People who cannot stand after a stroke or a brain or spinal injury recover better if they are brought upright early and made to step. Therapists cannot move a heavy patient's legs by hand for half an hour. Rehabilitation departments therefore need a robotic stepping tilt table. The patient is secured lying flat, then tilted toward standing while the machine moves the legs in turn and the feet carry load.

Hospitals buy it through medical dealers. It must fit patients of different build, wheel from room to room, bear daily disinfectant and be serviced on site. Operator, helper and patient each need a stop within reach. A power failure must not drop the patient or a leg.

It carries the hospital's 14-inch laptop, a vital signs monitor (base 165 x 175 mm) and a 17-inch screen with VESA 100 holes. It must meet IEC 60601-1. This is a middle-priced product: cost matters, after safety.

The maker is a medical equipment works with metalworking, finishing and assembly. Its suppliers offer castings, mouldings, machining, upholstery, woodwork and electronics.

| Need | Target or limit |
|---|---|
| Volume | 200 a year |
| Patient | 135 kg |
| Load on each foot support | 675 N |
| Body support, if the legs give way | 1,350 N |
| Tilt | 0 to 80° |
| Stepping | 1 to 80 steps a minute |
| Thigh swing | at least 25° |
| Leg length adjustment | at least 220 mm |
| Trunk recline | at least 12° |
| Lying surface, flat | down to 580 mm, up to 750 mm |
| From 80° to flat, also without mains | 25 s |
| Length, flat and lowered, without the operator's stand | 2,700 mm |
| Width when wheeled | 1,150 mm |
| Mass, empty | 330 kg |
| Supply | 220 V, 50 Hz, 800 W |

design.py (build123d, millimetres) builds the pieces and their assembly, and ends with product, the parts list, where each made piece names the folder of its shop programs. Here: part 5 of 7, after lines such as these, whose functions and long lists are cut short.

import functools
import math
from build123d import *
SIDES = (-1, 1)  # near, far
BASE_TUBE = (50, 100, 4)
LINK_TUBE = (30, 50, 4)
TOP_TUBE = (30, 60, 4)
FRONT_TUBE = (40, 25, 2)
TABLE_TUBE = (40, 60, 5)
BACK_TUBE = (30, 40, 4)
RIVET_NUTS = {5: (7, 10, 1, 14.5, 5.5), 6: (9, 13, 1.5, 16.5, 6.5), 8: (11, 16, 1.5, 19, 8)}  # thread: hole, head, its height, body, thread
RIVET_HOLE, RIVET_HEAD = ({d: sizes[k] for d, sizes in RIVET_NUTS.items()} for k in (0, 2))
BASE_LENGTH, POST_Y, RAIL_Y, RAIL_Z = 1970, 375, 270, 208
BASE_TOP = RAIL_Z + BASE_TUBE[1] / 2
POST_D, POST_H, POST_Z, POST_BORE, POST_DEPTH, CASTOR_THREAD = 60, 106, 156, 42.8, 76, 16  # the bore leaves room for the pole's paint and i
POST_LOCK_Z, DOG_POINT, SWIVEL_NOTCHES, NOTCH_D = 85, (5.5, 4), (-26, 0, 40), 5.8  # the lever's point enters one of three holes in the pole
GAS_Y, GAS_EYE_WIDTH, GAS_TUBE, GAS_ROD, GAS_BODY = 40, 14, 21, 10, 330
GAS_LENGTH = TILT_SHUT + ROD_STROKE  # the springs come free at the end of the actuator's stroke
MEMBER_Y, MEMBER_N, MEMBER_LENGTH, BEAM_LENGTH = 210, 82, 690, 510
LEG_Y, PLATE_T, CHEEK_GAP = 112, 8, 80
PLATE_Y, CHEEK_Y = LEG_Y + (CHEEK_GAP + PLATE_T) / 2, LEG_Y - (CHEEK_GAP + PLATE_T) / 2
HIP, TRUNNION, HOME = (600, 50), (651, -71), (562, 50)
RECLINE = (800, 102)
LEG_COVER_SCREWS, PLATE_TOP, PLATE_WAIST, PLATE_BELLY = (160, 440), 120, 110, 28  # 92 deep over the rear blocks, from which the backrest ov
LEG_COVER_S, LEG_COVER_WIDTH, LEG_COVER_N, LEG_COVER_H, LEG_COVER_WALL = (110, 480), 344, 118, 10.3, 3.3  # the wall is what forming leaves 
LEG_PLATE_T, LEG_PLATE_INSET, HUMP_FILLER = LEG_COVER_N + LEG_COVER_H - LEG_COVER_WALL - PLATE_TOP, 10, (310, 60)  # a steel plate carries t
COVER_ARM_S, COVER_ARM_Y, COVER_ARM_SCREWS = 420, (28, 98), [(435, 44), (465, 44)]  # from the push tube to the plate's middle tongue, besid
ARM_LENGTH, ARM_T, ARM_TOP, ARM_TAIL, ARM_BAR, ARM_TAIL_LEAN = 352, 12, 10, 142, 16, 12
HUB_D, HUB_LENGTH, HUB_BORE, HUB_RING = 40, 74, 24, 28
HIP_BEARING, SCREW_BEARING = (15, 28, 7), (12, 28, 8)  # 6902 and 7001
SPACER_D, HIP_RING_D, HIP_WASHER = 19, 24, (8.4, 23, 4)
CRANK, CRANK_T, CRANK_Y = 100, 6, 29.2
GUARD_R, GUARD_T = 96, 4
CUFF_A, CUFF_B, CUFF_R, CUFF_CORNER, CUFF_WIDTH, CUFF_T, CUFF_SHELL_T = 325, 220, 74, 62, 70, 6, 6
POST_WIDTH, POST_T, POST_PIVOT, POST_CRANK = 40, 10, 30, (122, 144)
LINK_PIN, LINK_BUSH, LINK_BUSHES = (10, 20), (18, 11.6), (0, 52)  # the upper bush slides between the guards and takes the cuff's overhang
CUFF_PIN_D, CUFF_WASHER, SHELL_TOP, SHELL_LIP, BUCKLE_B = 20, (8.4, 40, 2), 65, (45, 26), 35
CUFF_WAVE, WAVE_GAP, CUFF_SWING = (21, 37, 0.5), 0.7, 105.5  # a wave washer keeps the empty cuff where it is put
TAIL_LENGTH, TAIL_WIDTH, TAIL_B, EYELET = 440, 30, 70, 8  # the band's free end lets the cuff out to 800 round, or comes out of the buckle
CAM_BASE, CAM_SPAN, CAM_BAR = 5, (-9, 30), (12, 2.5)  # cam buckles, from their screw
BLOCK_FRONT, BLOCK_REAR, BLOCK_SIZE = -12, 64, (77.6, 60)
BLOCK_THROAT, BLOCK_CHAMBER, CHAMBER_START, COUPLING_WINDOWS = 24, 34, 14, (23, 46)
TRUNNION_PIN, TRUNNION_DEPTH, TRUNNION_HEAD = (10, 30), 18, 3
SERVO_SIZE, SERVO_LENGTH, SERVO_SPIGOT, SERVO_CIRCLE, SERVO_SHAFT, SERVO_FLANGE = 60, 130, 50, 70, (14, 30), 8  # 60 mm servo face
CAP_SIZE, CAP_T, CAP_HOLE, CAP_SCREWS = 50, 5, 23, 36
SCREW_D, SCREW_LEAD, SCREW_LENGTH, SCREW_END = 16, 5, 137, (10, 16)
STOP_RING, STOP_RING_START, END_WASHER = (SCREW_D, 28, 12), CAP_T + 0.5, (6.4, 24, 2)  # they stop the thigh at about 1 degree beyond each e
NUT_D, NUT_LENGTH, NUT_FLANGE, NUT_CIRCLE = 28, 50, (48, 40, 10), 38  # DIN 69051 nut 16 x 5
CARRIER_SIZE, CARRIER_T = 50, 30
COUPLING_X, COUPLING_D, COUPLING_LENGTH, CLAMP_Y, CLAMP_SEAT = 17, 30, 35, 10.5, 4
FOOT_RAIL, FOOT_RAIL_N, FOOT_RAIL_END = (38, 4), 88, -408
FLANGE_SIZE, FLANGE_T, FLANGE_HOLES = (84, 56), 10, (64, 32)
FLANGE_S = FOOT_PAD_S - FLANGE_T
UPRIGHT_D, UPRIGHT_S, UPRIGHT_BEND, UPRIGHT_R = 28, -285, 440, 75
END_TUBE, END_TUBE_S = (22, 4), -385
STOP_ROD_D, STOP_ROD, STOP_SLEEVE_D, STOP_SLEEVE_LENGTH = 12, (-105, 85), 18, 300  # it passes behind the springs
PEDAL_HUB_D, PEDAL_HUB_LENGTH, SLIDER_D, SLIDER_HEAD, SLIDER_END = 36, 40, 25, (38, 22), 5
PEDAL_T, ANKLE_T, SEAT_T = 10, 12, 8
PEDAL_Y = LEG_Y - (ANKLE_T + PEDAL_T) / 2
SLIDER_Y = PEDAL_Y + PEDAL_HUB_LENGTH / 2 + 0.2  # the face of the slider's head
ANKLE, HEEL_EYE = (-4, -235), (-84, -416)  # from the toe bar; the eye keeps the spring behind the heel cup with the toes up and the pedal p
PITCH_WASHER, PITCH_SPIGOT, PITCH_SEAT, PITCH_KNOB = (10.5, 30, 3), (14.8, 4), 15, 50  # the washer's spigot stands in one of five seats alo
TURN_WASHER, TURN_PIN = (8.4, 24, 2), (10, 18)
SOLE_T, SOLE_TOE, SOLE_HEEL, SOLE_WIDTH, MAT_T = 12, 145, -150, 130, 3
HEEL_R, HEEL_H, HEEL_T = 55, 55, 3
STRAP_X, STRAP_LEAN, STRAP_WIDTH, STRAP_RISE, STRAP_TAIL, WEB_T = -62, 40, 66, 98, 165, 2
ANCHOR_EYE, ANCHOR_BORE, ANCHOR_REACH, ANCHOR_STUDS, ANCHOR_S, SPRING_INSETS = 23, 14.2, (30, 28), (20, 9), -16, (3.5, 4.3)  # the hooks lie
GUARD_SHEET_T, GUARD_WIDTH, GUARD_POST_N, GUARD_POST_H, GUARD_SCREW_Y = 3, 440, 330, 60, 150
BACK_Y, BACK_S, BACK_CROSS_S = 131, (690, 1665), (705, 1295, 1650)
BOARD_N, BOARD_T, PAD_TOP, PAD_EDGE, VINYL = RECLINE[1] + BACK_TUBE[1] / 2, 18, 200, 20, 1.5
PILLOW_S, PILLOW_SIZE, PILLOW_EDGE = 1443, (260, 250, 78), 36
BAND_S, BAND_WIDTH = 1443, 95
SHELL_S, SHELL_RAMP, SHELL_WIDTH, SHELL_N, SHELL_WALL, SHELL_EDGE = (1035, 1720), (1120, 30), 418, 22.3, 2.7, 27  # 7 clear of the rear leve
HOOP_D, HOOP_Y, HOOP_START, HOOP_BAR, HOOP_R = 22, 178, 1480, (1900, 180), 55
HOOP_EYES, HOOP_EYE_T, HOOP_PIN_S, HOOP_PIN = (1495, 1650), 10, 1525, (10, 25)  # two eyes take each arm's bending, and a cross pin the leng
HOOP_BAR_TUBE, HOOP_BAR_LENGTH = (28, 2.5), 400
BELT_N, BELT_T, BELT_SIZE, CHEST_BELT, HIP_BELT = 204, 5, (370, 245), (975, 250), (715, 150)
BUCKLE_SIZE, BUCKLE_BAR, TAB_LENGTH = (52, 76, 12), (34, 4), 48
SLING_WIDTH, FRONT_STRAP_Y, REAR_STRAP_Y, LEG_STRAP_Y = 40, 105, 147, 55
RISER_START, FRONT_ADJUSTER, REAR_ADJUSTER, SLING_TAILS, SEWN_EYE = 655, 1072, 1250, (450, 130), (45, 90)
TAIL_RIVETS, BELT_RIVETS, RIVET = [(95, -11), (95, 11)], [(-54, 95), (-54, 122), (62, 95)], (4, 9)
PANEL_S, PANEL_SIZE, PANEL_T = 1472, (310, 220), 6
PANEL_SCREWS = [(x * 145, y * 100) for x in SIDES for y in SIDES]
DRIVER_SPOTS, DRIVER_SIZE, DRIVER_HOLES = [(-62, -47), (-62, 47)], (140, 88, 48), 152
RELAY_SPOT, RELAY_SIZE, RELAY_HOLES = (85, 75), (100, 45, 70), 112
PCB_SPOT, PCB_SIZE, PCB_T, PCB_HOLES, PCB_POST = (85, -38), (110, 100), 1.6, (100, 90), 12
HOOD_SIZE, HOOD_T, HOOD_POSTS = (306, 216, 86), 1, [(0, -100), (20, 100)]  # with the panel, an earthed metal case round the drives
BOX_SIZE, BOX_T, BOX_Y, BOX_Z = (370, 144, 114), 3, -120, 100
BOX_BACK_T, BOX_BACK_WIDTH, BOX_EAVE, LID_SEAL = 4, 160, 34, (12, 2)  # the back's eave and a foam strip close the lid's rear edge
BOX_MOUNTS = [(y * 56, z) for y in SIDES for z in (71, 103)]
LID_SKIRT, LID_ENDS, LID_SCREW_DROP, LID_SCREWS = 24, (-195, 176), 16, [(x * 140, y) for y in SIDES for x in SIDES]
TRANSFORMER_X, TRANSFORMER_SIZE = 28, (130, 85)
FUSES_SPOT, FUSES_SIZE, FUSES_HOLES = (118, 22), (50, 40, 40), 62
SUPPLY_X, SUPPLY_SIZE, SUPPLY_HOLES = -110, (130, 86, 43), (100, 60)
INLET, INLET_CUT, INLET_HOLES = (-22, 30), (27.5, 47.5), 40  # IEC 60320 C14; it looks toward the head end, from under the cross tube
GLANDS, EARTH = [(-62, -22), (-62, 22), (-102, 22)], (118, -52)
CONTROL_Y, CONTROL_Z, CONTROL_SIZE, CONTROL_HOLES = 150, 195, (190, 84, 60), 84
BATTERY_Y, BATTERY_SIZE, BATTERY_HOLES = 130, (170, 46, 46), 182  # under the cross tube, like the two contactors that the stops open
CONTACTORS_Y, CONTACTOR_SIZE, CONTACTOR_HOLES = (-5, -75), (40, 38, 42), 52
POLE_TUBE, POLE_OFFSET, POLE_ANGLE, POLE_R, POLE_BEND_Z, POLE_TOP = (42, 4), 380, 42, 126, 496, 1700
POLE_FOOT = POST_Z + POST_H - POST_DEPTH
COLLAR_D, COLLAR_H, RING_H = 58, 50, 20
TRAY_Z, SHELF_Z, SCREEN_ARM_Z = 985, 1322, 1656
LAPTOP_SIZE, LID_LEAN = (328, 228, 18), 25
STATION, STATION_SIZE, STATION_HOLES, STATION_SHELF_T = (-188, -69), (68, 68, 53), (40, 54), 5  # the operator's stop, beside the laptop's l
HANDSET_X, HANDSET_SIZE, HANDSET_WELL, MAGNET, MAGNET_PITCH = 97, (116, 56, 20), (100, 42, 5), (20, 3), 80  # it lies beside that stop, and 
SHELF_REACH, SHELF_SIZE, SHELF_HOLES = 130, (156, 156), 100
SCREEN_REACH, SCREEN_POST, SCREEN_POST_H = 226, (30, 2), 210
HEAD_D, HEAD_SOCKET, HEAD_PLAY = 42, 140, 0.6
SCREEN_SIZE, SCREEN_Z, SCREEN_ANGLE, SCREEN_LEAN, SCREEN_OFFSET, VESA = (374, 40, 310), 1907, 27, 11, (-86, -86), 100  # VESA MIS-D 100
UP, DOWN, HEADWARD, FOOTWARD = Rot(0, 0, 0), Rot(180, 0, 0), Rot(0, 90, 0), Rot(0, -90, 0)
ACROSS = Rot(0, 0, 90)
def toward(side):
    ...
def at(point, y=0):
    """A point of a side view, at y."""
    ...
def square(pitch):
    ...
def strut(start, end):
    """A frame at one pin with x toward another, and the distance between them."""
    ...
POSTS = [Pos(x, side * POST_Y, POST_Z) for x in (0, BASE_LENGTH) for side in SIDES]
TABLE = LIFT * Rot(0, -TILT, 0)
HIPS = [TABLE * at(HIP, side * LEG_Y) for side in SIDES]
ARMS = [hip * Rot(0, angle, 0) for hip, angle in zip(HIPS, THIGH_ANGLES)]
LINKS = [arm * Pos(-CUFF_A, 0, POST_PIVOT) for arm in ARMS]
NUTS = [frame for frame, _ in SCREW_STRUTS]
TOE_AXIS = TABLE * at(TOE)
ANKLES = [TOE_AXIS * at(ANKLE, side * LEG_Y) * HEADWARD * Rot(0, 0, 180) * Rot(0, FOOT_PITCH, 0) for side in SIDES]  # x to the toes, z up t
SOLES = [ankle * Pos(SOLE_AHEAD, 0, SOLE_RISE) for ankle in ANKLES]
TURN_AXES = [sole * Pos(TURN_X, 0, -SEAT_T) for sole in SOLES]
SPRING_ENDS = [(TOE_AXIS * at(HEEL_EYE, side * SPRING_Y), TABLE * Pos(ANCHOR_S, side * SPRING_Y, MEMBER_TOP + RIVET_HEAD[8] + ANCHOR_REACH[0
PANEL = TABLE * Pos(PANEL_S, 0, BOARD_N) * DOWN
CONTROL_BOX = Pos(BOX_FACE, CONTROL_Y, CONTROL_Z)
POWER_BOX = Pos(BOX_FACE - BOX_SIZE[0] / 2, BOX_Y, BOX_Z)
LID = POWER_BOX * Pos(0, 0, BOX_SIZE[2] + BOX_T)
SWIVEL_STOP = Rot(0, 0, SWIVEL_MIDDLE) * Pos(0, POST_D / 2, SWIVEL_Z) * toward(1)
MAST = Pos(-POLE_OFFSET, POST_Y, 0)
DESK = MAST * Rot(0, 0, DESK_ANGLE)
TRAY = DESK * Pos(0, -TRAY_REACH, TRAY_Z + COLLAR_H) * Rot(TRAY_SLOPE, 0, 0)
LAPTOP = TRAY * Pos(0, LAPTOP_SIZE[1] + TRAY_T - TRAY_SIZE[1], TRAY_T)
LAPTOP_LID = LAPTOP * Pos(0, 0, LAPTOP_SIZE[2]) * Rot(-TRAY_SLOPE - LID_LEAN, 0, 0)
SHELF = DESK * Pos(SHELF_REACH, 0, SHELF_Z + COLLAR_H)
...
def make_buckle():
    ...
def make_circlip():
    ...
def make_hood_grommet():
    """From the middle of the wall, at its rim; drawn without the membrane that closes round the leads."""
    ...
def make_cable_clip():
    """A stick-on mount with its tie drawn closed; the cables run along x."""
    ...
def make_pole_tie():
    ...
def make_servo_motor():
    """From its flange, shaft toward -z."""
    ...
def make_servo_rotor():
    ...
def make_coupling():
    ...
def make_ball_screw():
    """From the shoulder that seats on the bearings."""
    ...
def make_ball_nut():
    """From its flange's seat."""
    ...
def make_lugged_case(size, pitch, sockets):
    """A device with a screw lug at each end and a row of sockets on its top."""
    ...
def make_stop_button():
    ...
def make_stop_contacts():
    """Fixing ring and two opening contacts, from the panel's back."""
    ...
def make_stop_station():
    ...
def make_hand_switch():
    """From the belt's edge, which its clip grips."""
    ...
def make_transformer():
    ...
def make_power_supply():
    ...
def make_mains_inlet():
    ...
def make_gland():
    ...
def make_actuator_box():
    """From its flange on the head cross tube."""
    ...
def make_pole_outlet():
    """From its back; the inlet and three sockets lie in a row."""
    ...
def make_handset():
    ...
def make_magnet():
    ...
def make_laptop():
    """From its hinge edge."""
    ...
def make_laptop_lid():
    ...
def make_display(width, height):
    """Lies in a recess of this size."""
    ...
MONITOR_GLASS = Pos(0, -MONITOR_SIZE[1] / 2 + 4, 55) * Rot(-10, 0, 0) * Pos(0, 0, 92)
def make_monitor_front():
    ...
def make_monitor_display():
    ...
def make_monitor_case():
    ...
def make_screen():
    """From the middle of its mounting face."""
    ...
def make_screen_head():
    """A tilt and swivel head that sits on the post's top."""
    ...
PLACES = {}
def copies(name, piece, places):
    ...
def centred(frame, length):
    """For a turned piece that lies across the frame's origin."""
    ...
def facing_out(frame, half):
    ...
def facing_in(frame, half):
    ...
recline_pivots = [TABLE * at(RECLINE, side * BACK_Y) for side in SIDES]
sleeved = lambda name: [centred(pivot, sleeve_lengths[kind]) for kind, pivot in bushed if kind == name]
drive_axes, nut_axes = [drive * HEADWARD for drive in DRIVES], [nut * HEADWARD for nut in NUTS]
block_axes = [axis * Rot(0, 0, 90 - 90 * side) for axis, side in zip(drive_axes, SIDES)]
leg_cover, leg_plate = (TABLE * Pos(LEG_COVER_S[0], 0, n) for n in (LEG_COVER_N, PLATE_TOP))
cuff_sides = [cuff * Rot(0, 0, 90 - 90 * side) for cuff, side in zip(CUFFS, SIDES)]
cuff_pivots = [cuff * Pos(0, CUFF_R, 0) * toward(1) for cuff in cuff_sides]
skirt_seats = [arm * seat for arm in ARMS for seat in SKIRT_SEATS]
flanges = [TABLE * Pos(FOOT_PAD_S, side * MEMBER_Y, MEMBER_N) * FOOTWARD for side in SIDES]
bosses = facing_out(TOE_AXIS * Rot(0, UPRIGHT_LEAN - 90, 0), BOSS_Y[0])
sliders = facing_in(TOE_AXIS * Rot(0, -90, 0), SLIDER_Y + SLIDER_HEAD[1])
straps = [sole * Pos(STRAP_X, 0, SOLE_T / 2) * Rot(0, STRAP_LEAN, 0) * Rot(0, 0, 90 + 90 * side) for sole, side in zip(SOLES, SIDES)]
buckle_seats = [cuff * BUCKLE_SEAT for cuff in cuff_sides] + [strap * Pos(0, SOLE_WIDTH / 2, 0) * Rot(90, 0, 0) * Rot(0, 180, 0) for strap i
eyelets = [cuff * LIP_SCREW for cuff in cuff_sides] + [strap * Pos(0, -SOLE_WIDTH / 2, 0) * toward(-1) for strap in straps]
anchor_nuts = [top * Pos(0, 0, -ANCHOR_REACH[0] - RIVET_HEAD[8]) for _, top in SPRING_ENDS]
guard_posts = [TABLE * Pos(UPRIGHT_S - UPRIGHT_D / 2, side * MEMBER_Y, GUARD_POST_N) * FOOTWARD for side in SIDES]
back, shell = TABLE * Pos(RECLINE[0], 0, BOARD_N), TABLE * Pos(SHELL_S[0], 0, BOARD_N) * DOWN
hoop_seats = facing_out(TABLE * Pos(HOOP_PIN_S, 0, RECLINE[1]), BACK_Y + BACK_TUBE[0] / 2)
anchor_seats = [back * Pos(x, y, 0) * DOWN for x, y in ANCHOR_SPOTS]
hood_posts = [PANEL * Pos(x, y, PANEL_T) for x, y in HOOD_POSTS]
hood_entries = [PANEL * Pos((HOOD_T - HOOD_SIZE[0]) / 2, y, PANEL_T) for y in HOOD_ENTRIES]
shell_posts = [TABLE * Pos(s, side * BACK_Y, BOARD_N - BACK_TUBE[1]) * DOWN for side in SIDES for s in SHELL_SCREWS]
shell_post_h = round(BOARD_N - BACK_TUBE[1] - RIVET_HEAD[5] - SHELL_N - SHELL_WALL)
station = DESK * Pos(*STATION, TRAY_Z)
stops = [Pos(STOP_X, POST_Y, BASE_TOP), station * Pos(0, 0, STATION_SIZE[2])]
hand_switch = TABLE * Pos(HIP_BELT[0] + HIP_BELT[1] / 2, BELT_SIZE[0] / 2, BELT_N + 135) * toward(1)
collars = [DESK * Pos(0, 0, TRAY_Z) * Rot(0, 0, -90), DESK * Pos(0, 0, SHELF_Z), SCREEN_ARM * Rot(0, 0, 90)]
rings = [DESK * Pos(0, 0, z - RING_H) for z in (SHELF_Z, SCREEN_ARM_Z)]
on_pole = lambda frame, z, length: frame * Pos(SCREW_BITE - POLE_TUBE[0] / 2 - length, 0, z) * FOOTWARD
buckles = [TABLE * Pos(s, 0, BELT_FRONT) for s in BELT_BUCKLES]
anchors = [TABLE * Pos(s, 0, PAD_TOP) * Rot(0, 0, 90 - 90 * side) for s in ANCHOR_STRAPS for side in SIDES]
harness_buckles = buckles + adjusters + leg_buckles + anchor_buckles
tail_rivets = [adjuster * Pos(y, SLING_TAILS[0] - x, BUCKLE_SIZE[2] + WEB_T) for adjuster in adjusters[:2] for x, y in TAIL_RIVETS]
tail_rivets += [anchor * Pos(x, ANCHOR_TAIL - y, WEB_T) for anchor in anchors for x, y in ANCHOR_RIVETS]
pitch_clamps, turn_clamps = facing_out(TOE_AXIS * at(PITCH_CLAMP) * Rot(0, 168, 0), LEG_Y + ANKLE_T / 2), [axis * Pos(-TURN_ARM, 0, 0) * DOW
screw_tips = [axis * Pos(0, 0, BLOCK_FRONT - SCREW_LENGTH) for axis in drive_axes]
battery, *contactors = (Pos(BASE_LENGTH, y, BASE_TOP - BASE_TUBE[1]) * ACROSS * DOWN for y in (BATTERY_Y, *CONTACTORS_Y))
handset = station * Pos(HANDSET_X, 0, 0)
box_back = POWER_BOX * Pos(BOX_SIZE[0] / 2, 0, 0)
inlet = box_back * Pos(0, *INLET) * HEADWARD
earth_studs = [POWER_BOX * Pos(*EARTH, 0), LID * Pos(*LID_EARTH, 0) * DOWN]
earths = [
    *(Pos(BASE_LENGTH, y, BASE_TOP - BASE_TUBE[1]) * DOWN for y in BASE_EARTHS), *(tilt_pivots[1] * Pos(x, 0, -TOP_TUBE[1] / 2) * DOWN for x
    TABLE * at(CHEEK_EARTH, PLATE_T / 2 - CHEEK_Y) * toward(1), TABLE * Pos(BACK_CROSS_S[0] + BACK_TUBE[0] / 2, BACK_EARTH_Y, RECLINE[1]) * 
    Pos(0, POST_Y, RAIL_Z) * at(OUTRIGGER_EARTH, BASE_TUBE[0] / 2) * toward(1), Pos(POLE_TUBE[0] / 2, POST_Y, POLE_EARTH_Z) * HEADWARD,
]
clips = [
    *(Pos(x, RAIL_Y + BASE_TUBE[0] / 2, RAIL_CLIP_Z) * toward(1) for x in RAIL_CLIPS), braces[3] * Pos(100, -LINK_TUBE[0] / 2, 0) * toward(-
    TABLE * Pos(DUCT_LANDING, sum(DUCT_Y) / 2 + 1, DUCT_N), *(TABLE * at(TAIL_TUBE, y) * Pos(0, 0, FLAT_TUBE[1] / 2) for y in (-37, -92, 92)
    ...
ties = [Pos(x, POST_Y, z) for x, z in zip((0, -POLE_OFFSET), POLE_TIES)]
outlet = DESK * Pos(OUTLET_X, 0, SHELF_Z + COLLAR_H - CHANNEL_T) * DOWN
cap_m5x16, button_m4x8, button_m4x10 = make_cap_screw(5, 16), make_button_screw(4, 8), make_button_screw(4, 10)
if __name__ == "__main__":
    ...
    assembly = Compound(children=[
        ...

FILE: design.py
        *copies("Leg plate screw", make_button_screw(6, 14), [TABLE * Pos(s, y, PLATE_TOP + LEG_PLATE_T) for s, y in COVER_ARM_SCREWS]),  # Leg plate screw
        leg_plate * Pos(LEG_COVER_LENGTH, 0, LEG_PLATE_T) * make_hump_filler(),  # Hump filler-1
        leg_cover * make_leg_cover(),  # Leg cover-1
        *copies("Leg cover screw", make_button_screw(4, 16), [leg_cover * Pos(x, y, LEG_COVER_H) for x, y in LEG_COVER_HOLES]),  # Leg cover screw

        *copies("Hip hub", make_hip_hub(), [centred(arm, HUB_LENGTH) for arm in ARMS]),  # Hip hub
        *copies("Thigh arm", make_thigh_arm(), ARMS),  # Thigh arm
        *copies("Crank", make_crank(), [arm * Pos(0, side * CRANK_Y, 0) for arm in ARMS for side in SIDES]),  # Crank
        *copies("Finger guard", make_finger_guard(), [arm * Pos(-ARM_LENGTH, side * (ARM_T + GUARD_T) / 2, ARM_TOP) for arm in ARMS for side in SIDES]),  # Finger guard
        *copies("Arm skirt", make_arm_skirt(), ARMS),  # Arm skirt
        *copies("Skirt screw", make_tapping_screw(4.2, 32), skirt_seats),  # Skirt screw
        *copies("Crank bush", make_bush(8, 7.5, 15), [place for arm in ARMS for place in facing_in(arm * Pos(0, 0, -CRANK), CRANK_Y - CRANK_T / 2)]),  # Crank bush
        *copies("Hip bearing outer ring", make_ring(19.4, *HIP_BEARING[1:]), [place for arm in ARMS for place in facing_in(arm, HUB_LENGTH / 2)]),  # Hip bearing outer ring
        *copies("Hip bearing inner ring", make_ring(HIP_BEARING[0], 19.2, HIP_BEARING[2]), [place for hip in HIPS for place in facing_in(hip, HUB_LENGTH / 2)]),  # Hip bearing inner ring
        *copies("Hip spacer", make_hip_spacer(), [centred(hip, HIP_SPACER_STEPS[0][1]) for hip in HIPS]),  # Hip spacer
        *copies("Hip ring", make_hip_ring(), facing_in(TABLE * at(HIP), PLATE_Y - PLATE_T / 2 + HIP_RING_STEPS[0][1])),  # Hip ring
        *copies("Hip shaft", make_hip_shaft(), facing_out(TABLE * at(HIP), CHEEK_Y - PLATE_T / 2)),  # Hip shaft
        *copies("Hip washer", make_ring(*HIP_WASHER), facing_out(TABLE * at(HIP), PLATE_Y + PLATE_T / 2)),  # Hip washer
        *copies("Hip screw", make_button_screw(8, 18), facing_out(TABLE * at(HIP), PLATE_Y + PLATE_T / 2 + HIP_WASHER[2])),  # Hip screw
        *copies("Cuff post", make_cuff_post(), cuff_sides),  # Cuff post
        *copies("Link bush", make_link_bush(), [centred(link * Pos(0, 0, b), LINK_BUSH[1]) for link in LINKS for b in LINK_BUSHES]),  # Link bush
        *copies("Link pin", make_dowel(*LINK_PIN), [centred(link, LINK_PIN[1]) for link in LINKS]),  # Link pin
        *copies("Cuff bush", make_bush(CUFF_PIN_D, POST_T + 1, 30), [pivot * Pos(0, 0, CUFF_SHELL_T + 1) * DOWN for pivot in cuff_pivots]),  # Cuff bush
        *copies("Cuff pin", make_cuff_pin(), cuff_pivots),  # Cuff pin
        *copies("Cuff shell", make_cuff_shell(), cuff_sides),  # Cuff shell
        *copies("Cuff", make_cuff(), cuff_sides),  # Cuff
        cuff_sides[0] * make_cuff_band(),  # Cuff band-1
        cuff_sides[1] * make_far_cuff_band(),  # Far cuff band-1
        *copies("Cuff buckle", make_cam_buckle(TAIL_WIDTH), buckle_seats[:2]),  # Cuff buckle

        *copies("Drive block", make_drive_block(), block_axes),  # Drive block
        *copies("Screw bearing outer ring", make_ring(17.3, *SCREW_BEARING[1:]), [axis * Pos(0, 0, BLOCK_FRONT + k * SCREW_BEARING[2]) for axis in drive_axes for k in (0, 1)]),  # Screw bearing outer ring
        *copies("Screw bearing inner ring", make_ring(SCREW_BEARING[0], 17.1, SCREW_BEARING[2]), [axis * Pos(0, 0, BLOCK_FRONT + k * SCREW_BEARING[2]) for axis in drive_axes for k in (0, 1)]),  # Screw bearing inner ring
        *copies("Bearing cap", make_bearing_cap(), [axis * Pos(0, 0, BLOCK_FRONT) * DOWN for axis in drive_axes]),  # Bearing cap
        *copies("Cap screw", make_cap_screw(4, 12), [axis * Pos(x, y, BLOCK_FRONT - CAP_T) * DOWN for axis in drive_axes for x, y in square(CAP_SCREWS)]),  # Cap screw
        *copies("Ball screw", make_ball_screw(), [axis * Pos(0, 0, BLOCK_FRONT) for axis in drive_axes]),  # Ball screw
        *copies("Stop ring", make_ring(STOP_RING[0] - 0.5, *STOP_RING[1:]), [place for axis, tip in zip(drive_axes, screw_tips) for place in (tip, axis * Pos(0, 0, BLOCK_FRONT - STOP_RING_START) * DOWN)]),  # Stop ring
        *copies("End washer", make_ring(*END_WASHER), [tip * DOWN for tip in screw_tips]),  # End washer
        *copies("End screw", make_button_screw(6, 12), [tip * DOWN * Pos(0, 0, END_WASHER[2]) for tip in screw_tips]),  # End screw
        *copies("Lock nut", make_lock_nut(), [axis * Pos(0, 0, BLOCK_FRONT + 2 * SCREW_BEARING[2]) for axis in drive_axes]),  # Lock nut
        *copies("Coupling", make_coupling(), [axis * Pos(0, 0, COUPLING_X) for axis in block_axes]),  # Coupling
        *copies("Coupling screw", make_cap_screw(3, 12), [axis * Pos(-CLAMP_SEAT, CLAMP_Y, z) * FOOTWARD for axis in block_axes for z in COUPLING_WINDOWS]),  # Coupling screw
        *copies("Servo motor", make_servo_motor(), [axis * Pos(0, 0, BLOCK_REAR) for axis in drive_axes]),  # Servo motor
        *copies("Servo rotor", make_servo_rotor(), [axis * Pos(0, 0, BLOCK_REAR) for axis in drive_axes]),  # Servo rotor
        *copies("Servo screw", cap_m5x16, [axis * Pos(x, y, BLOCK_REAR + SERVO_FLANGE) for axis in drive_axes for x, y in square(SERVO_PITCH)]),  # Servo screw
        *copies("Trunnion screw", make_shoulder_screw(10, 10, TRUNNION_HEAD), [axis * Pos(0, BLOCK_SIZE[0] / 2, 0) * toward(1) for axis in block_axes]),  # Trunnion screw
        *copies("Trunnion pin", make_dowel(*TRUNNION_PIN), [axis * Pos(0, TRUNNION_DEPTH - BLOCK_SIZE[0] / 2, 0) * toward(-1) for axis in block_axes]),  # Trunnion pin
        *copies("Nut carrier", make_nut_carrier(), nut_axes),  # Nut carrier
        *copies("Ball nut", make_ball_nut(), [axis * Pos(0, 0, CARRIER_T / 2) for axis in nut_axes]),  # Ball nut
        *copies("Ball nut screw", make_cap_screw(5, 20), [axis * Pos(x, y, CARRIER_T / 2 + NUT_FLANGE[2]) for axis in nut_axes for x, y in square(NUT_PITCH)]),  # Ball nut screw
        *copies("Crank screw", make_shoulder_screw(8, 8), [place for nut in NUTS for place in facing_out(nut, CARRIER_SIZE / 2)]),  # Crank screw

        *copies("Foot flange", make_foot_flange(), flanges),  # Foot flange
        *copies("Flange screw", make_button_screw(8, 18), [flange * Pos(n * FLANGE_HOLES[1] / 2, y * FLANGE_HOLES[0] / 2, FLANGE_T) for flange in flanges for y in SIDES for n in SIDES]),  # Flange screw
        TABLE * Pos(FLANGE_S, -MEMBER_Y, FOOT_RAIL_N) * make_near_foot_rail(),  # Near foot rail-1
        TABLE * Pos(FLANGE_S, MEMBER_Y, FOOT_RAIL_N) * make_far_foot_rail(),  # Far foot rail-1
        *copies("Foot rail plug", make_round_plug(FOOT_RAIL), [TABLE * Pos(FOOT_RAIL_END, side * MEMBER_Y, FOOT_RAIL_N) * FOOTWARD for side in SIDES]),  # Foot rail plug
        TABLE * Pos(END_TUBE_S, 0, FOOT_RAIL_N) * ACROSS * make_end_tube(),  # End tube-1
        TABLE * at(STOP_ROD) * toward(1) * make_stop_rod(),  # Stop rod-1
        centred(TABLE * at(STOP_ROD), STOP_SLEEVE_LENGTH) * make_clip(STOP_ROD_D, STOP_SLEEVE_D, STOP_SLEEVE_LENGTH, STOP_ROD_D - 1),  # Stop sleeve-1
        *copies("Toe upright", make_toe_upright(), [TABLE * Pos(UPRIGHT_S, side * MEMBER_Y, FOOT_RAIL_N) for side in SIDES]),  # Toe upright
        *copies("Upright gusset", make_upright_gusset(), [TABLE * Pos(UPRIGHT_S + UPRIGHT_D / 2, side * MEMBER_Y, FOOT_RAIL_N + FOOT_RAIL[0] / 2) for side in SIDES]),  # Upright gusset
        *copies("Toe boss", make_toe_boss(), bosses),  # Toe boss
        centred(TOE_AXIS, TOE_BAR_LENGTH) * make_toe_bar(),  # Toe bar-1
        TOE_AXIS * ACROSS * make_toe_spacer(),  # Toe spacer-1
        TOE_AXIS * Pos(0, 0, -TOE_BAR_STEPS[0][0] / 2 - 4) * DOWN * make_set_screw(3, 4),  # Toe spacer screw-1
        *copies("Toe bar screw", make_cap_screw(10, 80), [boss * Pos(0, 0, BOSS_STEPS[0][1]) for boss in bosses]),  # Toe bar screw
        *copies("Slider", make_slider(), sliders),  # Slider
        *copies("Slider circlip", make_circlip(), [slider * Pos(0, 0, SLIDER_HEAD[1] + SLIDER_STEPS[1][1]) for slider in sliders]),  # Slider circlip
        *copies("Spacing lever", make_clamp_lever(8, 16, 63), [TOE_AXIS * Pos(0, side * (SLIDER_Y + SLIDER_HEAD[1] / 2), TOE_BAR_STEPS[0][0] / 2 + 16) * Rot(0, 0, 180) for side in SIDES]),  # Spacing lever
        *copies("Pedal hub", make_pedal_hub(), [centred(TOE_AXIS * Pos(0, side * PEDAL_Y, 0), PEDAL_HUB_LENGTH) for side in SIDES]),  # Pedal hub
        *copies("Pedal lever", make_pedal_lever(), [TOE_AXIS * Pos(0, side * PEDAL_Y, 0) for side in SIDES]),  # Pedal lever
        *copies("Ankle bush", make_bush(10, 9, 18), facing_in(TOE_AXIS * at(ANKLE), PEDAL_Y - PEDAL_T / 2)),  # Ankle bush
        *copies("Ankle screw", make_shoulder_screw(10, 12), facing_in(TOE_AXIS * at(ANKLE), LEG_Y - ANKLE_T / 2)),  # Ankle screw
        *copies("Ankle web", make_ankle_web(), ANKLES),  # Ankle web
        *copies("Ankle seat", make_ankle_seat(), TURN_AXES),  # Ankle seat
        *copies("Pitch washer", make_pitch_washer(), [clamp * Pos(0, 0, -PITCH_SPIGOT[1]) for clamp in pitch_clamps]),  # Pitch washer
        *copies("Pitch lever", make_star_knob(10, 25, PITCH_KNOB), [clamp * Pos(0, 0, PITCH_WASHER[2]) for clamp in pitch_clamps]),  # Pitch lever
        *copies("Turn pin", make_dowel(*TURN_PIN), TURN_AXES),  # Turn pin
        *copies("Turn washer", make_ring(*TURN_WASHER), turn_clamps),  # Turn washer
        *copies("Turn lever", make_clamp_lever(8, 20, 63), [clamp * Pos(0, 0, TURN_WASHER[2]) for clamp in turn_clamps]),  # Turn lever
        *copies("Footplate", make_footplate(), SOLES),  # Footplate
        *copies("Foot mat", make_foot_mat(), [sole * Pos(0, 0, SOLE_T) for sole in SOLES]),  # Foot mat
        *copies("Heel cup", make_heel_cup(), [sole * Pos(SOLE_HEEL, 0, 0) for sole in SOLES]),  # Heel cup
        *copies("Heel screw", button_m4x10, [sole * Pos(SOLE_HEEL - HEEL_T, side * HEEL_SCREW_Y, SOLE_T / 2) * FOOTWARD for sole in SOLES for side in SIDES]),  # Heel screw
        *copies("Foot strap", make_foot_strap(), straps),  # Foot strap
        *copies("Foot buckle", make_cam_buckle(STRAP_WIDTH), buckle_seats[2:]),  # Foot buckle
        *copies("Buckle screw", make_button_screw(5, 8), [seat * Pos(0, 0, CAM_BASE - 3) for seat in buckle_seats]),  # Buckle screw
        *copies("Strap washer", make_collar_washer(), eyelets + anchor_seats),  # Strap washer
        *copies("Cuff strap screw", make_button_screw(5, 8), [seat * Pos(0, 0, WEB_T + 1) for seat in eyelets[:2]]),  # Cuff strap screw
        *copies("Cuff wave washer", make_ring(*CUFF_WAVE), [pivot * Pos(0, 0, POST_Y_OUT - CUFF_R) for pivot in cuff_pivots]),  # Cuff wave washer
        *copies("Cuff shell washer", make_ring(*CUFF_WASHER), [pivot * Pos(0, 0, CUFF_PIN_STEPS[0][1]) for pivot in cuff_pivots]),  # Cuff shell washer
        *copies("Cuff shell screw", make_button_screw(8, 12), [washer * Pos(0, 0, CUFF_WASHER[2]) for washer in PLACES["Cuff shell washer"]]),  # Cuff shell screw
        *copies("Strap screw", make_button_screw(5, 12), [seat * Pos(0, 0, WEB_T + 1) for seat in eyelets[2:]]),  # Strap screw
        *copies("Beam anchor", make_spring_anchor(ANCHOR_REACH[0], ANCHOR_STUDS[0]), [seat * Pos(0, 0, RIVET_HEAD[8]) for seat in anchor_nuts]),  # Beam anchor
        *copies("Heel anchor", make_spring_anchor(ANCHOR_REACH[1], ANCHOR_STUDS[1]), [strut(*ends)[0] * Pos(0, side * ANCHOR_REACH[1], 0) * toward(-side) for ends, side in zip(SPRING_ENDS, SIDES)]),  # Heel anchor
        *copies("Pedal spring", make_pedal_spring(), [strut(*ends)[0] * Pos(SPRING_INSETS[0], 0, 0) * HEADWARD for ends in SPRING_ENDS]),  # Pedal spring
        TABLE * Pos(GUARD_S[0], 0, FOOT_RAIL_N) * make_foot_guard(),  # Foot guard-1
        *copies("Guard standoff", make_standoff(5, 8, GUARD_POST_H, 6), guard_posts),  # Guard standoff
        *copies("Guard top screw", make_button_screw(5, 10), [post * Pos(0, 0, GUARD_POST_H + GUARD_SHEET_T) for post in guard_posts]),  # Guard top screw
        *copies("Guard foot screw", button_m4x8, [TABLE * Pos(GUARD_S[0] - GUARD_SHEET_T, side * GUARD_SCREW_Y, FOOT_RAIL_N) * FOOTWARD for side in SIDES]),  # Guard foot screw

        recline_pivots[0] * make_near_back_tube(),  # Near back tube-1
        recline_pivots[1] * make_far_back_tube(),  # Far back tube-1
        *copies("Back cross tube", make_back_cross_tube(), [TABLE * Pos(s, 0, RECLINE[1]) * ACROSS for s in BACK_CROSS_S]),  # Back cross tube
        *copies("Hinge sleeve", make_hinge_sleeve(), sleeved("Hinge sleeve")),  # Hinge sleeve
        back * make_back_board(),  # Back board-1
        *copies("Tee nut", make_tee_nut(), [back * Pos(x, y, BOARD_T - TEE_NUT_SINK[1]) for x, y in TEE_NUTS]),  # Tee nut
        *copies("Board screw", make_cap_screw(6, 20), [back * Pos(x, y, -BACK_TUBE[2]) * DOWN for x, y in TEE_NUTS]),  # Board screw
        *copies("Wing foam", make_wing_foam(), [back * Pos(0, 0, BOARD_T / 2) * Rot(90 - 90 * side, 0, 0) for side in SIDES]),  # Wing foam
        back * Pos(0, 0, BOARD_T) * make_seat_board(),  # Seat board-1
        *copies("Seat screw", make_tapping_screw(4.2, 32), [back * Pos(x, y, 0) * DOWN for x, y in SEAT_SPOTS]),  # Seat screw
        back * Pos(0, 0, BOARD_T) * make_base_foam(),  # Base foam-1
        back * make_pad_foam(),  # Pad foam-1
        back * make_pad_cover(),  # Pad cover-1
        TABLE * Pos(PILLOW_S, 0, PAD_TOP + VINYL) * make_pillow_foam(),  # Pillow foam-1
        TABLE * Pos(PILLOW_S, 0, PAD_TOP + VINYL) * make_pillow_cover(),  # Pillow cover-1
        TABLE * Pos(BAND_S, 0, PAD_TOP) * make_pillow_band(),  # Pillow band-1

        *copies("Hoop arm", make_hoop_arm(), [TABLE * Pos(HOOP_START, side * HOOP_Y, RECLINE[1]) for side in SIDES]),  # Hoop arm
        TABLE * at(HOOP_BAR) * ACROSS * make_hoop_bar(),  # Hoop bar-1
        *copies("Hoop plug", make_round_plug(HOOP_BAR_TUBE), facing_out(TABLE * at(HOOP_BAR), HOOP_BAR_LENGTH / 2)),  # Hoop plug
        *copies("Hoop boss", make_hoop_boss(), hoop_seats),  # Hoop boss
        *copies("Hoop eye", make_hoop_eye(), [TABLE * Pos(s, side * (BACK_Y + BACK_TUBE[0] / 2), RECLINE[1]) * Rot(90 - 90 * side, 0, 0) for side in SIDES for s in HOOP_EYES]),  # Hoop eye
        *copies("Hoop screw", make_shoulder_screw(*HOOP_PIN), [seat * Pos(0, 0, HOOP_BOSS_STEPS[0][1]) for seat in hoop_seats]),  # Hoop screw
        shell * make_rear_shell(),  # Rear shell-1
        *copies("Shell rivet nut", make_rivet_nut(5), shell_posts),  # Shell rivet nut
        *copies("Shell standoff", make_standoff(5, 8, shell_post_h, 16), [post * Pos(0, 0, RIVET_HEAD[5]) for post in shell_posts]),  # Shell standoff
        *copies("Shell screw", make_button_screw(5, 10), [post * Pos(0, 0, RIVET_HEAD[5] + shell_post_h + SHELL_WALL) for post in shell_posts]),  # Shell screw
        PANEL * make_electronics_panel(),  # Electronics panel-1
        *copies("Panel screw", make_tapping_screw(4.2, 19), [PANEL * Pos(x, y, PANEL_T) for x, y in PANEL_SCREWS]),  # Panel screw
        *copies("Servo drive", make_lugged_case(DRIVER_SIZE, DRIVER_HOLES, 4), [PANEL * Pos(x, y, PANEL_T) for x, y in DRIVER_SPOTS]),  # Servo drive
        PANEL * Pos(*RELAY_SPOT, PANEL_T) * make_lugged_case(RELAY_SIZE, RELAY_HOLES, 3),  # Safety relay-1
        *copies("Device screw", button_m4x8, [PANEL * Pos(x, y, PANEL_T + 3) for x, y in DEVICE_SCREWS]),  # Device screw
        *copies("Board standoff", make_ring(3, 4.2, PCB_POST), [PANEL * Pos(x, y, 0) for x, y in PCB_POSTS]),  # Board standoff
        PANEL * Pos(*PCB_SPOT, PCB_POST) * make_motion_board(),  # Motion board-1
        *copies("Motion board screw", make_button_screw(3, 6), [PANEL * Pos(x, y, PCB_POST + PCB_T) for x, y in PCB_POSTS]),  # Motion board screw
        PANEL * Pos(0, 0, PANEL_T + HOOD_SIZE[2]) * DOWN * make_electronics_hood(),  # Electronics hood-1
        *copies("Hood grommet", make_hood_grommet(), hood_entries),  # Hood grommet
        *copies("Hood standoff", make_standoff(5, 8, HOOD_SIZE[2] - HOOD_T, 6), hood_posts),  # Hood standoff
        *copies("Hood screw", make_button_screw(5, 10), [post * Pos(0, 0, HOOD_SIZE[2]) for post in hood_posts]),  # Hood screw
        stops[0] * make_stop_button(),  # Stop button-1
        stops[0] * Pos(0, 0, -BASE_TUBE[2]) * make_stop_contacts(),  # Stop contacts-1
        station * make_stop_shelf(),  # Stop shelf-1
        station * make_stop_station(),  # Stop station-1
        stops[1] * make_stop_button(),  # Station button-1
        *copies("Station screw", make_button_screw(4, 12), [station * Pos(x, y, -STATION_SHELF_T) * DOWN for x, y in STATION_SCREWS]),  # Station screw
        hand_switch * make_hand_switch(),  # Hand switch-1

        TABLE * Pos(CHEST_BELT[0], 0, BELT_N) * make_chest_belt(),  # Chest belt-1
        TABLE * Pos(HIP_BELT[0], 0, BELT_N) * make_hip_belt(),  # Hip belt-1
        *copies("Front strap", make_front_strap(), [TABLE * at(HOOP_BAR, side * FRONT_STRAP_Y) for side in SIDES]),  # Front strap
        *copies("Rear strap", make_rear_strap(), [TABLE * at(HOOP_BAR, side * REAR_STRAP_Y) for side in SIDES]),  # Rear strap
        *copies("Leg strap", make_leg_strap(), [TABLE * Pos(HIP_BELT[0], side * LEG_STRAP_Y, BELT_N) for side in SIDES]),  # Leg strap
        *copies("Front riser", make_front_riser(), [TABLE * Pos(RISER_START, side * FRONT_STRAP_Y, BELT_FRONT) for side in SIDES]),  # Front riser
        *copies("Rear riser", make_rear_riser(), [TABLE * Pos(RISER_START, side * REAR_STRAP_Y, BELT_N - WEB_T) for side in SIDES]),  # Rear riser
        *copies("Belt strap", make_belt_strap(), buckles),  # Belt strap
        *copies("Anchor strap", make_anchor_strap(), anchors),  # Anchor strap
        *copies("Anchor screw", make_tapping_screw(4.2, 16), [seat * Pos(0, 0, WEB_T + 1) for seat in anchor_seats]),  # Anchor screw
        *copies("Tail rivet", make_cap_rivet(WEB_T), tail_rivets),  # Tail rivet
        *copies("Belt rivet", make_cap_rivet(BELT_T), [place for spot in BELT_RIVETS for place in facing_out(TABLE * Pos(HIP_BELT[0], 0, BELT_N) * at(spot), BELT_SIZE[0] / 2)]),  # Belt rivet
        *copies("Buckle", make_buckle(), harness_buckles),  # Buckle
        *copies("Buckle tab", make_buckle_tab(), [buckle * Pos(0, BUCKLE_BAR[0], WEB_T + BUCKLE_BAR[1] / 2) for buckle in harness_buckles]),  # Buckle tab

        POWER_BOX * make_power_box(),  # Power box-1
        POWER_BOX * Pos(-BOX_SIZE[0] / 2, 0, 0) * make_box_front(),  # Box front-1
        box_back * make_box_back(),  # Box back-1
        box_back * Pos(LID_SEAL[0] / 2 - BOX_EAVE + 2, 0, EAVE_Z) * make_lid_seal(),  # Lid seal-1
        *copies("Power box screw", make_button_screw(6, 25), [box_back * Pos(-BOX_BACK_T, y, z) * FOOTWARD for y, z in BOX_MOUNTS]),  # Power box screw
        POWER_BOX * Pos(*FUSES_SPOT, BOX_T) * ACROSS * make_lugged_case(FUSES_SIZE, FUSES_HOLES, 4),  # Fuse block-1
        *copies("Fuse block screw", button_m4x8, [POWER_BOX * Pos(x, y, BOX_T + 3) for x, y in FUSES_SCREWS]),  # Fuse block screw
        POWER_BOX * Pos(TRANSFORMER_X, 0, BOX_T) * make_transformer(),  # Transformer-1
        POWER_BOX * Pos(TRANSFORMER_X, 0, 0) * DOWN * make_button_screw(8, 16),  # Transformer screw-1
        POWER_BOX * Pos(SUPPLY_X, 0, BOX_T) * make_power_supply(),  # Power supply-1
        *copies("Supply screw", button_m4x8, [POWER_BOX * Pos(x, y, 0) * DOWN for x, y in SUPPLY_SCREWS]),  # Supply screw
        *copies("Earth screw", make_button_screw(4, 12), [stud * DOWN for stud in earth_studs]),  # Earth screw
        *copies("Earth toothed washer", make_ring(4.3, 8, 0.5), [stud * Pos(0, 0, BOX_T) for stud in earth_studs]),  # Earth toothed washer
        *copies("Earth nut", make_nut(4, 7, 3.2), [stud * Pos(0, 0, BOX_T + 0.5) for stud in earth_studs]),  # Earth nut
        *copies("Frame earth screw", make_button_screw(4, 5), earths),  # Frame earth screw
        *copies("Cable clip", make_cable_clip(), clips),  # Cable clip
        *copies("Pole tie", make_pole_tie(), ties),  # Pole tie
        LID * DOWN * make_power_lid(),  # Power lid-1
        *copies("Lid screw", make_button_screw(3, 8), [LID * Pos(x, side * (BOX_SIZE[1] / 2 + BOX_T + 0.2), -LID_SCREW_DROP) * toward(side) for x, side in LID_SCREWS]),  # Lid screw
        inlet * make_mains_inlet(),  # Mains inlet-1
        *copies("Inlet screw", make_button_screw(3, 8), [inlet * Pos(side * INLET_HOLES / 2, 0, 3) for side in SIDES]),  # Inlet screw
        *copies("Gland", make_gland(), [LID * Pos(x, y, 0) for x, y in GLANDS]),  # Gland
        *copies("Gland nut", make_nut(16, 19, 2.8), [LID * Pos(x, y, -BOX_T) * DOWN for x, y in GLANDS]),  # Gland nut
        CONTROL_BOX * make_actuator_box(),  # Actuator box-1
        *copies("Actuator box screw", make_button_screw(6, 25), [CONTROL_BOX * Pos(-5, side * CONTROL_HOLES / 2, 40) * FOOTWARD for side in SIDES]),  # Actuator box screw
        battery * make_lugged_case(BATTERY_SIZE, BATTERY_HOLES, 3),  # Battery pack-1
        *copies("Contactor", make_lugged_case(CONTACTOR_SIZE, CONTACTOR_HOLES, 3), contactors),  # Contactor
        *copies("Mounting screw", button_m4x8, [Pos(BASE_LENGTH, y, BASE_TOP - BASE_TUBE[1] - 3) * DOWN for y in MOUNTING_SCREWS]),  # Mounting screw
        handset * make_handset(),  # Handset-1
        *copies("Handset magnet", make_magnet(), [handset * Pos(side * MAGNET_PITCH / 2, 0, 0) for side in SIDES]),  # Handset magnet

        Pos(0, POST_Y, POLE_FOOT) * make_pole(),  # Pole-1
        MAST * Pos(0, 0, POLE_TOP) * make_round_plug(POLE_TUBE),  # Pole plug-1
        *copies("Pole lever", make_clamp_lever(8, 16, 63), [on_pole(collar, COLLAR_H / 2, 16) * Rot(0, 0, 180) for collar in collars[1:]]),  # Pole lever
        *copies("Swivel lever", make_clamp_lever(8, 16, 63, DOG_POINT), [on_pole(POSTS[1], POST_LOCK_Z, 16) * Rot(0, 0, 180)]),  # Swivel lever
        POSTS[1] * SWIVEL_STOP * make_set_screw(8, 12),  # Swivel screw-1
        *copies("Pole collar", make_pole_collar(), collars),  # Pole collar
        *copies("Pole ring", make_pole_ring(), rings),  # Pole ring
        *copies("Collar screw", make_set_screw(8, 8), [on_pole(collars[0], COLLAR_H / 2, 8), *(on_pole(ring, RING_H / 2, 8) for ring in rings)]),  # Collar screw
        DESK * Pos(0, 0, TRAY_Z) * Rot(0, 0, -90) * make_tray_arm(),  # Tray arm-1
        TRAY * make_laptop_tray(),  # Laptop tray-1
        LAPTOP * make_laptop(),  # Laptop-1
        LAPTOP_LID * make_laptop_lid(),  # Laptop lid-1
        LAPTOP_LID * Pos(0, 0, LAPTOP_SIZE[1] / 2 + 3) * make_display(LAPTOP_SIZE[0] - 24, LAPTOP_SIZE[1] - 40),  # Laptop display-1
        DESK * Pos(0, 0, SHELF_Z + COLLAR_H) * DOWN * make_shelf_arm(),  # Shelf arm-1
        outlet * make_pole_outlet(),  # Pole outlet-1
        SHELF * make_shelf(),  # Shelf-1
        *copies("Lead hook", make_lead_hook(), [SHELF * Pos(SHELF_SIZE[0] / 2 - 25, y, -HOOK_WIRE / 2) for y in HOOK_Y]),  # Lead hook
        MONITOR * make_monitor_case(),  # Monitor case-1
        MONITOR * make_monitor_front(),  # Monitor front-1
        MONITOR * MONITOR_GLASS * make_monitor_display(),  # Monitor display-1
        *copies("Monitor screw", button_m4x10, [SHELF * Pos(0, side * SHELF_HOLES / 2, 0) * DOWN for side in SIDES]),  # Monitor screw
        SCREEN_ARM * Pos(0, 0, COLLAR_H) * DOWN * make_screen_arm(),  # Screen arm-1
        SCREEN_ARM * Pos(SCREEN_REACH, 0, COLLAR_H) * make_screen_post(),  # Screen post-1
        SCREEN_HEAD * make_screen_head(),  # Screen head-1
        SCREEN_HEAD * Pos(SCREEN_POST[0] / 2 + 8, 0, 15 - HEAD_SOCKET) * HEADWARD * make_set_screw(6, 8),  # Screen head screw-1
        SCREEN * make_screen(),  # Screen-1
        SCREEN * Pos(0, 1 - SCREEN_SIZE[1], 2) * make_display(SCREEN_SIZE[0] - 34, SCREEN_SIZE[2] - 38),  # Screen display-1
        *copies("Screen screw", button_m4x10, [SCREEN * Pos(x, 3, z) * toward(1) for x, z in square(VESA)]),  # Screen screw
    ])

    # ------------------------------------------------------------ Names, points and ways

    def every(*names):
        return [f"{name}-{k + 1}" for name in names for k in range(len(PLACES.get(name, "1")))]

    def some(name, *numbers):
        return [f"{name}-{k}" for k in numbers]

    def part(k, parts, *names):
        """The k-th of equal shares of each piece's copies."""
        return [copy for name in names for n, copy in enumerate(every(name)) if n * parts // len(every(name)) == k]

    def span(name, first, last):
        return some(name, *range(first, last + 1))

    def point(frame, x=0, y=0, z=0):
        return [round(v, 3) for v in (frame * Pos(x, y, z)).position]

    def way(frame, x=0, y=0, z=0):
        return [round(v, 6) for v in (frame * Pos(x, y, z)).position - frame.position]

    X, Y, Z, ALONG, FRONT = [1, 0, 0], [0, 1, 0], [0, 0, 1], way(TABLE, x=1), way(TABLE, z=1)
    LEGS = ("near", "far")

    def against(direction):
        return [-v for v in direction]

    # ------------------------------------------------------------ Pieces

    WHITE, BLACK, BRIGHT, ZINC = "#e4e4e2 paint", "#1c1c1e paint", "stainless steel", "zinc steel"
    STEEL, SHEET, STAINLESS, ALUMINIUM = "mild steel S235", "steel DC01", "stainless steel 304", "aluminium 6061-T6"
    RED, DARK, CREAM = "#d81e22 plastic", "#19191b plastic", "#e6e2d6 plastic"

    def made(material, finish, *names, **more):
        return {name: {"folder": name.lower().replace(" ", "_"), "material": material, "finish": finish, **more} for name in names}

    def standard(what, *names):
        return {name: {"bought": what} for name in names}

    def bought(name, what, material, finish, grams, *threads):
        return {name: {"bought": what, "material": material, "finish": finish, "grams": grams, **({"threads": list(threads)} if threads else {})}}

    COARSE = {3: 0.5, 4: 0.7, 5: 0.8, 6: 1, 8: 1.25, 10: 1.5, 12: 1.75, 16: 2}

    def thread(male, d, start, end, x=0, y=0, pitch=None):
        return {"male": male, "d": d, "pitch": pitch or COARSE[d], "from": [x, y, start], "to": [x, y, end]}

    def shoulder_screw(name, d, length, grams, more=""):
        size, reach = SHOULDERS[d][:2]
        return bought(name, f"shoulder screw {d} x {length}, M{size} x {reach}, 12.9, with locking patch{more}", "alloy steel 12.9", ZINC, grams, thread(True, size, 0, -reach))

    def bush(name, bore, length, flange, grams):
        return bought(name, f"flanged composite bush {bore} x {bore + 2} x {length}, flange {flange}", "mild steel strip with sintered bronze and PTFE lining", "tin-plated steel", grams)

    def plug(name, size, grams, finish=DARK):
        return bought(name, f"ribbed tube end plug for tube {' x '.join(map(str, size))}", "LDPE", finish, grams)

    def actuator(name, newtons, speed, stroke, grams, more="", can=BLACK):
        what = f"electric linear actuator 24 V, {newtons} N push and pull, {speed} mm/s, stroke {stroke}, self-locking, with end switches and Hall feedback{more}"
        head = bought(f"{name} actuator angle head", what, "aluminium and steel", "#d5d5d2 paint", grams[3]) if more else {}
        return {**head, **bought(f"{name} actuator housing", what, "aluminium and zinc", "#d5d5d2 paint", grams[0]), **bought(f"{name} actuator motor", what, "steel", can, grams[1]), **bought(f"{name} actuator rod", what, STAINLESS, "chrome", grams[2])}

    def lever(name, d, stud, length, grams):
        return bought(name, f"adjustable clamping lever M{d} x {stud}, lever {length} mm, zinc", "zinc", BLACK, grams, thread(True, d, 0, -stud))

    def anchor(name, k, grams):
        return bought(name, f"spring anchor eye M8 x {ANCHOR_STUDS[k]}, {ANCHOR_REACH[k]} high", "steel", ZINC, grams, thread(True, 8, 0, -ANCHOR_STUDS[k]))

    def standoff(name, height, stud):
        what = f"male-female hexagon standoff M5 x {height:g} + {stud}, 8 across flats, steel"
        return bought(name, what, "steel", ZINC, round(0.4 * height), thread(True, 5, 0, -stud), thread(False, 5, height, height - 12))

    def rivet_nut(name, d, grams):
        body, length = RIVET_NUTS[d][3:]
        return bought(name, f"blind rivet nut M{d}, flat head, sheet 3-5.5, steel", "steel", ZINC, grams, thread(False, d, length - body, -body))

    CASTOR = "medical twin-wheel castor 125, M16 x 25, total brake, 150 kg"
    GAS_SPRING = f"gas spring with eyes {GAS_ROD}/{GAS_TUBE}, stroke 300, length {GAS_LENGTH}, 1000 N"
    GUIDE = "profile rail and carriage 20, standard, 630 long, two carriages, 17.8 kN"
    SERVO = "AC servo motor 220 V 400 W, 3000 rpm, 1.27 N m, 60 mm flange, 17-bit absolute encoder, spring-applied brake 24 V 1.3 N m"
    BALL_SCREW = f"ball screw and nut 16 x 5, thread {SCREW_LENGTH} long, ends machined, 13.5 kN, with wipers"
    WIDE_WASHER = "large washer 6.4 x 24 x 2"
    BUCKLE = "quick-release harness buckle for 40 mm webbing, 3 kN, with a sewn loop at one bar and a self-locking adjuster at the other"
    STOP = "latching mushroom stop switch 22 mm, head 40, two opening contacts 24 V 3 A"
    STATION_NAME = "emergency stop station 68 x 68 with a latching mushroom head 40, two opening contacts 24 V 3 A"
    LAPTOP_NAME, MONITOR_NAME, SCREEN_NAME = "laptop computer 14 inch, 20 V 65 W", "vital signs monitor 220 V 40 W with cuff and pulse leads", "LCD screen 17 inch, 220 V 25 W, VESA 100"

    pieces = {
        **made(STEEL, WHITE, "Castor post", "Pole post", "Near outrigger", "Far outrigger", "Foot cross tube", "Head cross tube", "Side rail", "Pivot lug", "Backing plate", "Actuator lug"),
        **made(STEEL, WHITE, "Lever bar", "Lever arm", "Brace", "Lever tie", "Pivot sleeve", "Base sleeve", "Float sleeve", "Low bar", "Low cross tube", "Lift bar", "Pivot boss", "Hanger", "Front cross tube", "Tilt lug"),
        **made("structural steel S355", WHITE, "Hanger cross tube", "Carriage plate", "Far carriage plate", "Cheek", "Cover arm"),
        **made("structural steel S355", BLACK, "Leg plate"),
        **made(STEEL, WHITE, "Table beam", "Foot pad", "Near member", "Far member", "Hinge lug", "Tilt horn", "Loom tray"),
        **made(STEEL, WHITE, "Push tube", "Tail tube", "Tow bracket", "Recline bracket"),
        **made(STEEL, WHITE, "Hip hub", "Thigh arm", "Crank", "Finger guard", "Cuff post", "Near back tube", "Far back tube", "Back cross tube", "Hinge sleeve", "Hoop boss", "Hoop eye"),
        **made(STEEL, WHITE, "Pole", "Pole collar", "Pole ring", "Tray arm", "Laptop tray", "Shelf arm", "Shelf", "Lead hook", "Screen arm", "Screen post", "Stop shelf"),
        **made(STEEL, BLACK, "Cuff shell", "Cuff pin", "Pedal hub", "Pedal lever", "Ankle web", "Ankle seat"),
        **made(SHEET, BLACK, "Near deck", "Far deck"),
        **made(SHEET, WHITE, "Power box", "Box front", "Box back", "Power lid"),
        **made(SHEET, ZINC, "Electronics hood"),
        **made("alloy steel 42CrMo4", ZINC, "Actuator pin", "Horn pin", "Tilt pin", "Base pin", "Float pin", "Hip shaft"),
        **made("free-cutting steel 11SMnPb30", ZINC, "Hip spacer", "Hip ring", "Pitch washer"),
        **made("acetal (POM)", DARK, "Arm skirt", "Link bush"),
        **made(STAINLESS, BRIGHT, "Foot flange", "Near foot rail", "Far foot rail", "End tube", "Stop rod", "Toe upright", "Upright gusset", "Toe boss", "Toe bar", "Toe spacer", "Hoop arm", "Hoop bar"),
        **made("brass C360", "nickel", "Slider"),
        **made(ALUMINIUM, "aluminium", "Drive block", "Bearing cap", "Nut carrier"),
        **made(ALUMINIUM, BLACK, "Footplate"),
        **made("aluminium 5052-H32", BLACK, "Heel cup"),
        **made("aluminium 5052-H32", "aluminium", "Electronics panel"),
        **made("ABS", "#e4e4e2 plastic", "Post cap"),
        **made("ABS", DARK, "Near side cover", "Far side cover", "Cover block", "Near drive cover", "Far drive cover", "Carriage cover", "Leg cover", "Rear shell"),
        **made("acrylic", "clear", "Foot guard"),
        **made("plywood", "birch", "Back board", "Seat board", "Hump filler"),
        **made("foam", "#e8dfb8 plastic", "Pad foam", "Base foam", "Pillow foam"),
        **made("foam", DARK, "Wing foam"),
        **made("leather", RED, "Pad cover", "Pillow cover", "Pillow band"),  # vinyl leather cloth
        **made("fabric", DARK, "Cuff", "Cuff band", "Far cuff band", "Foot strap", "Chest belt", "Hip belt", "Belt strap", "Front strap", "Rear strap", "Front riser", "Rear riser", "Leg strap", "Anchor strap"),
        **made("rubber", "black rubber", "Foot mat"),
        **made("spring steel", ZINC, "Pedal spring"),
        **made("FR4", "green plastic", "Motion board"),

        **plug("Base plug", BASE_TUBE, 26), **plug("Link plug", LINK_TUBE, 9.5), **plug("Lift bar plug", TOP_TUBE, 11), **plug("Member plug", TABLE_TUBE, 13), **plug("Front tube plug", FRONT_TUBE, 7),
        **plug("Foot rail plug", FOOT_RAIL, 6), **plug("Hoop plug", HOOP_BAR_TUBE, 4, "chrome"), **plug("Pole plug", POLE_TUBE, 9, CREAM),
        **bought("Hanger cap", "tube end cap over tube 50 x 30", "PVC", DARK, 14),
        **bought("Lift buffer", "polyurethane stop buffer 45 x 25, stud M8 x 23", "rubber", "#c9a45a rubber", 55, thread(True, 8, 0, -23)),
        **bought("Rest buffer", "rubber stop buffer 25 x 20, stud M6 x 18", "rubber", "black rubber", 18, thread(True, 6, 0, -18)),
        **rivet_nut("Shell rivet nut", 5, 2.4), **rivet_nut("Rivet nut", 6, 4.7), **rivet_nut("Buffer rivet nut", 8, 7),
        **bought("Stop sleeve", "snap-on glide profile 12 x 18, 300 long, acetal", "acetal (POM)", DARK, 42),
        **bought("Castor stem", CASTOR, "steel", ZINC, 180, thread(True, CASTOR_THREAD, 0, 25)), **bought("Castor body", CASTOR, "PA6-GF30", CREAM, 420),
        **bought("Castor wheels", CASTOR, "PA6", CREAM, 360), **bought("Castor tyre", CASTOR, "TPU", "#5a5856 rubber", 90),
        **bush("Pivot bush", 16, 12, 24, 6.3), **bush("Trunnion bush", 10, 9, 18, 3.5), **bush("Ankle bush", 10, 9, 18, 3.5), **bush("Crank bush", 8, 7.5, 15, 2.4), **bush("Cuff bush", 20, 11, 30, 8),
        **shoulder_screw("Long pivot screw", 16, 70, 155), **shoulder_screw("Rear pivot screw", 16, 60, 140), **shoulder_screw("Tilt pivot screw", 16, 60, 140), **shoulder_screw("Recline pivot screw", 16, 50, 124),
        **shoulder_screw("Trunnion screw", 10, 10, 15, f" and a low head, {TRUNNION_HEAD} high"), **shoulder_screw("Ankle screw", 10, 12, 21), **shoulder_screw("Crank screw", 8, 8, 10), **shoulder_screw("Hoop screw", *HOOP_PIN, 29),
        **bought("Pivot washer", "thick washer 13 x 25 x 4.5", "steel", ZINC, 12.6),
        **bought("Hip washer", "hardened clamping washer DIN6340 8.4 x 23 x 4", "steel", ZINC, 11.3), **bought("Strap washer", "collar washer 5.3 x 15 x 1, collar 8 x 2", "steel", ZINC, 1.6),
        **bought("Cuff shell washer", "large washer 8.4 x 40 x 2", "steel", ZINC, 19), **bought("Turn washer", "large washer ISO7093 M8, 24 x 2", "steel", ZINC, 6.2),
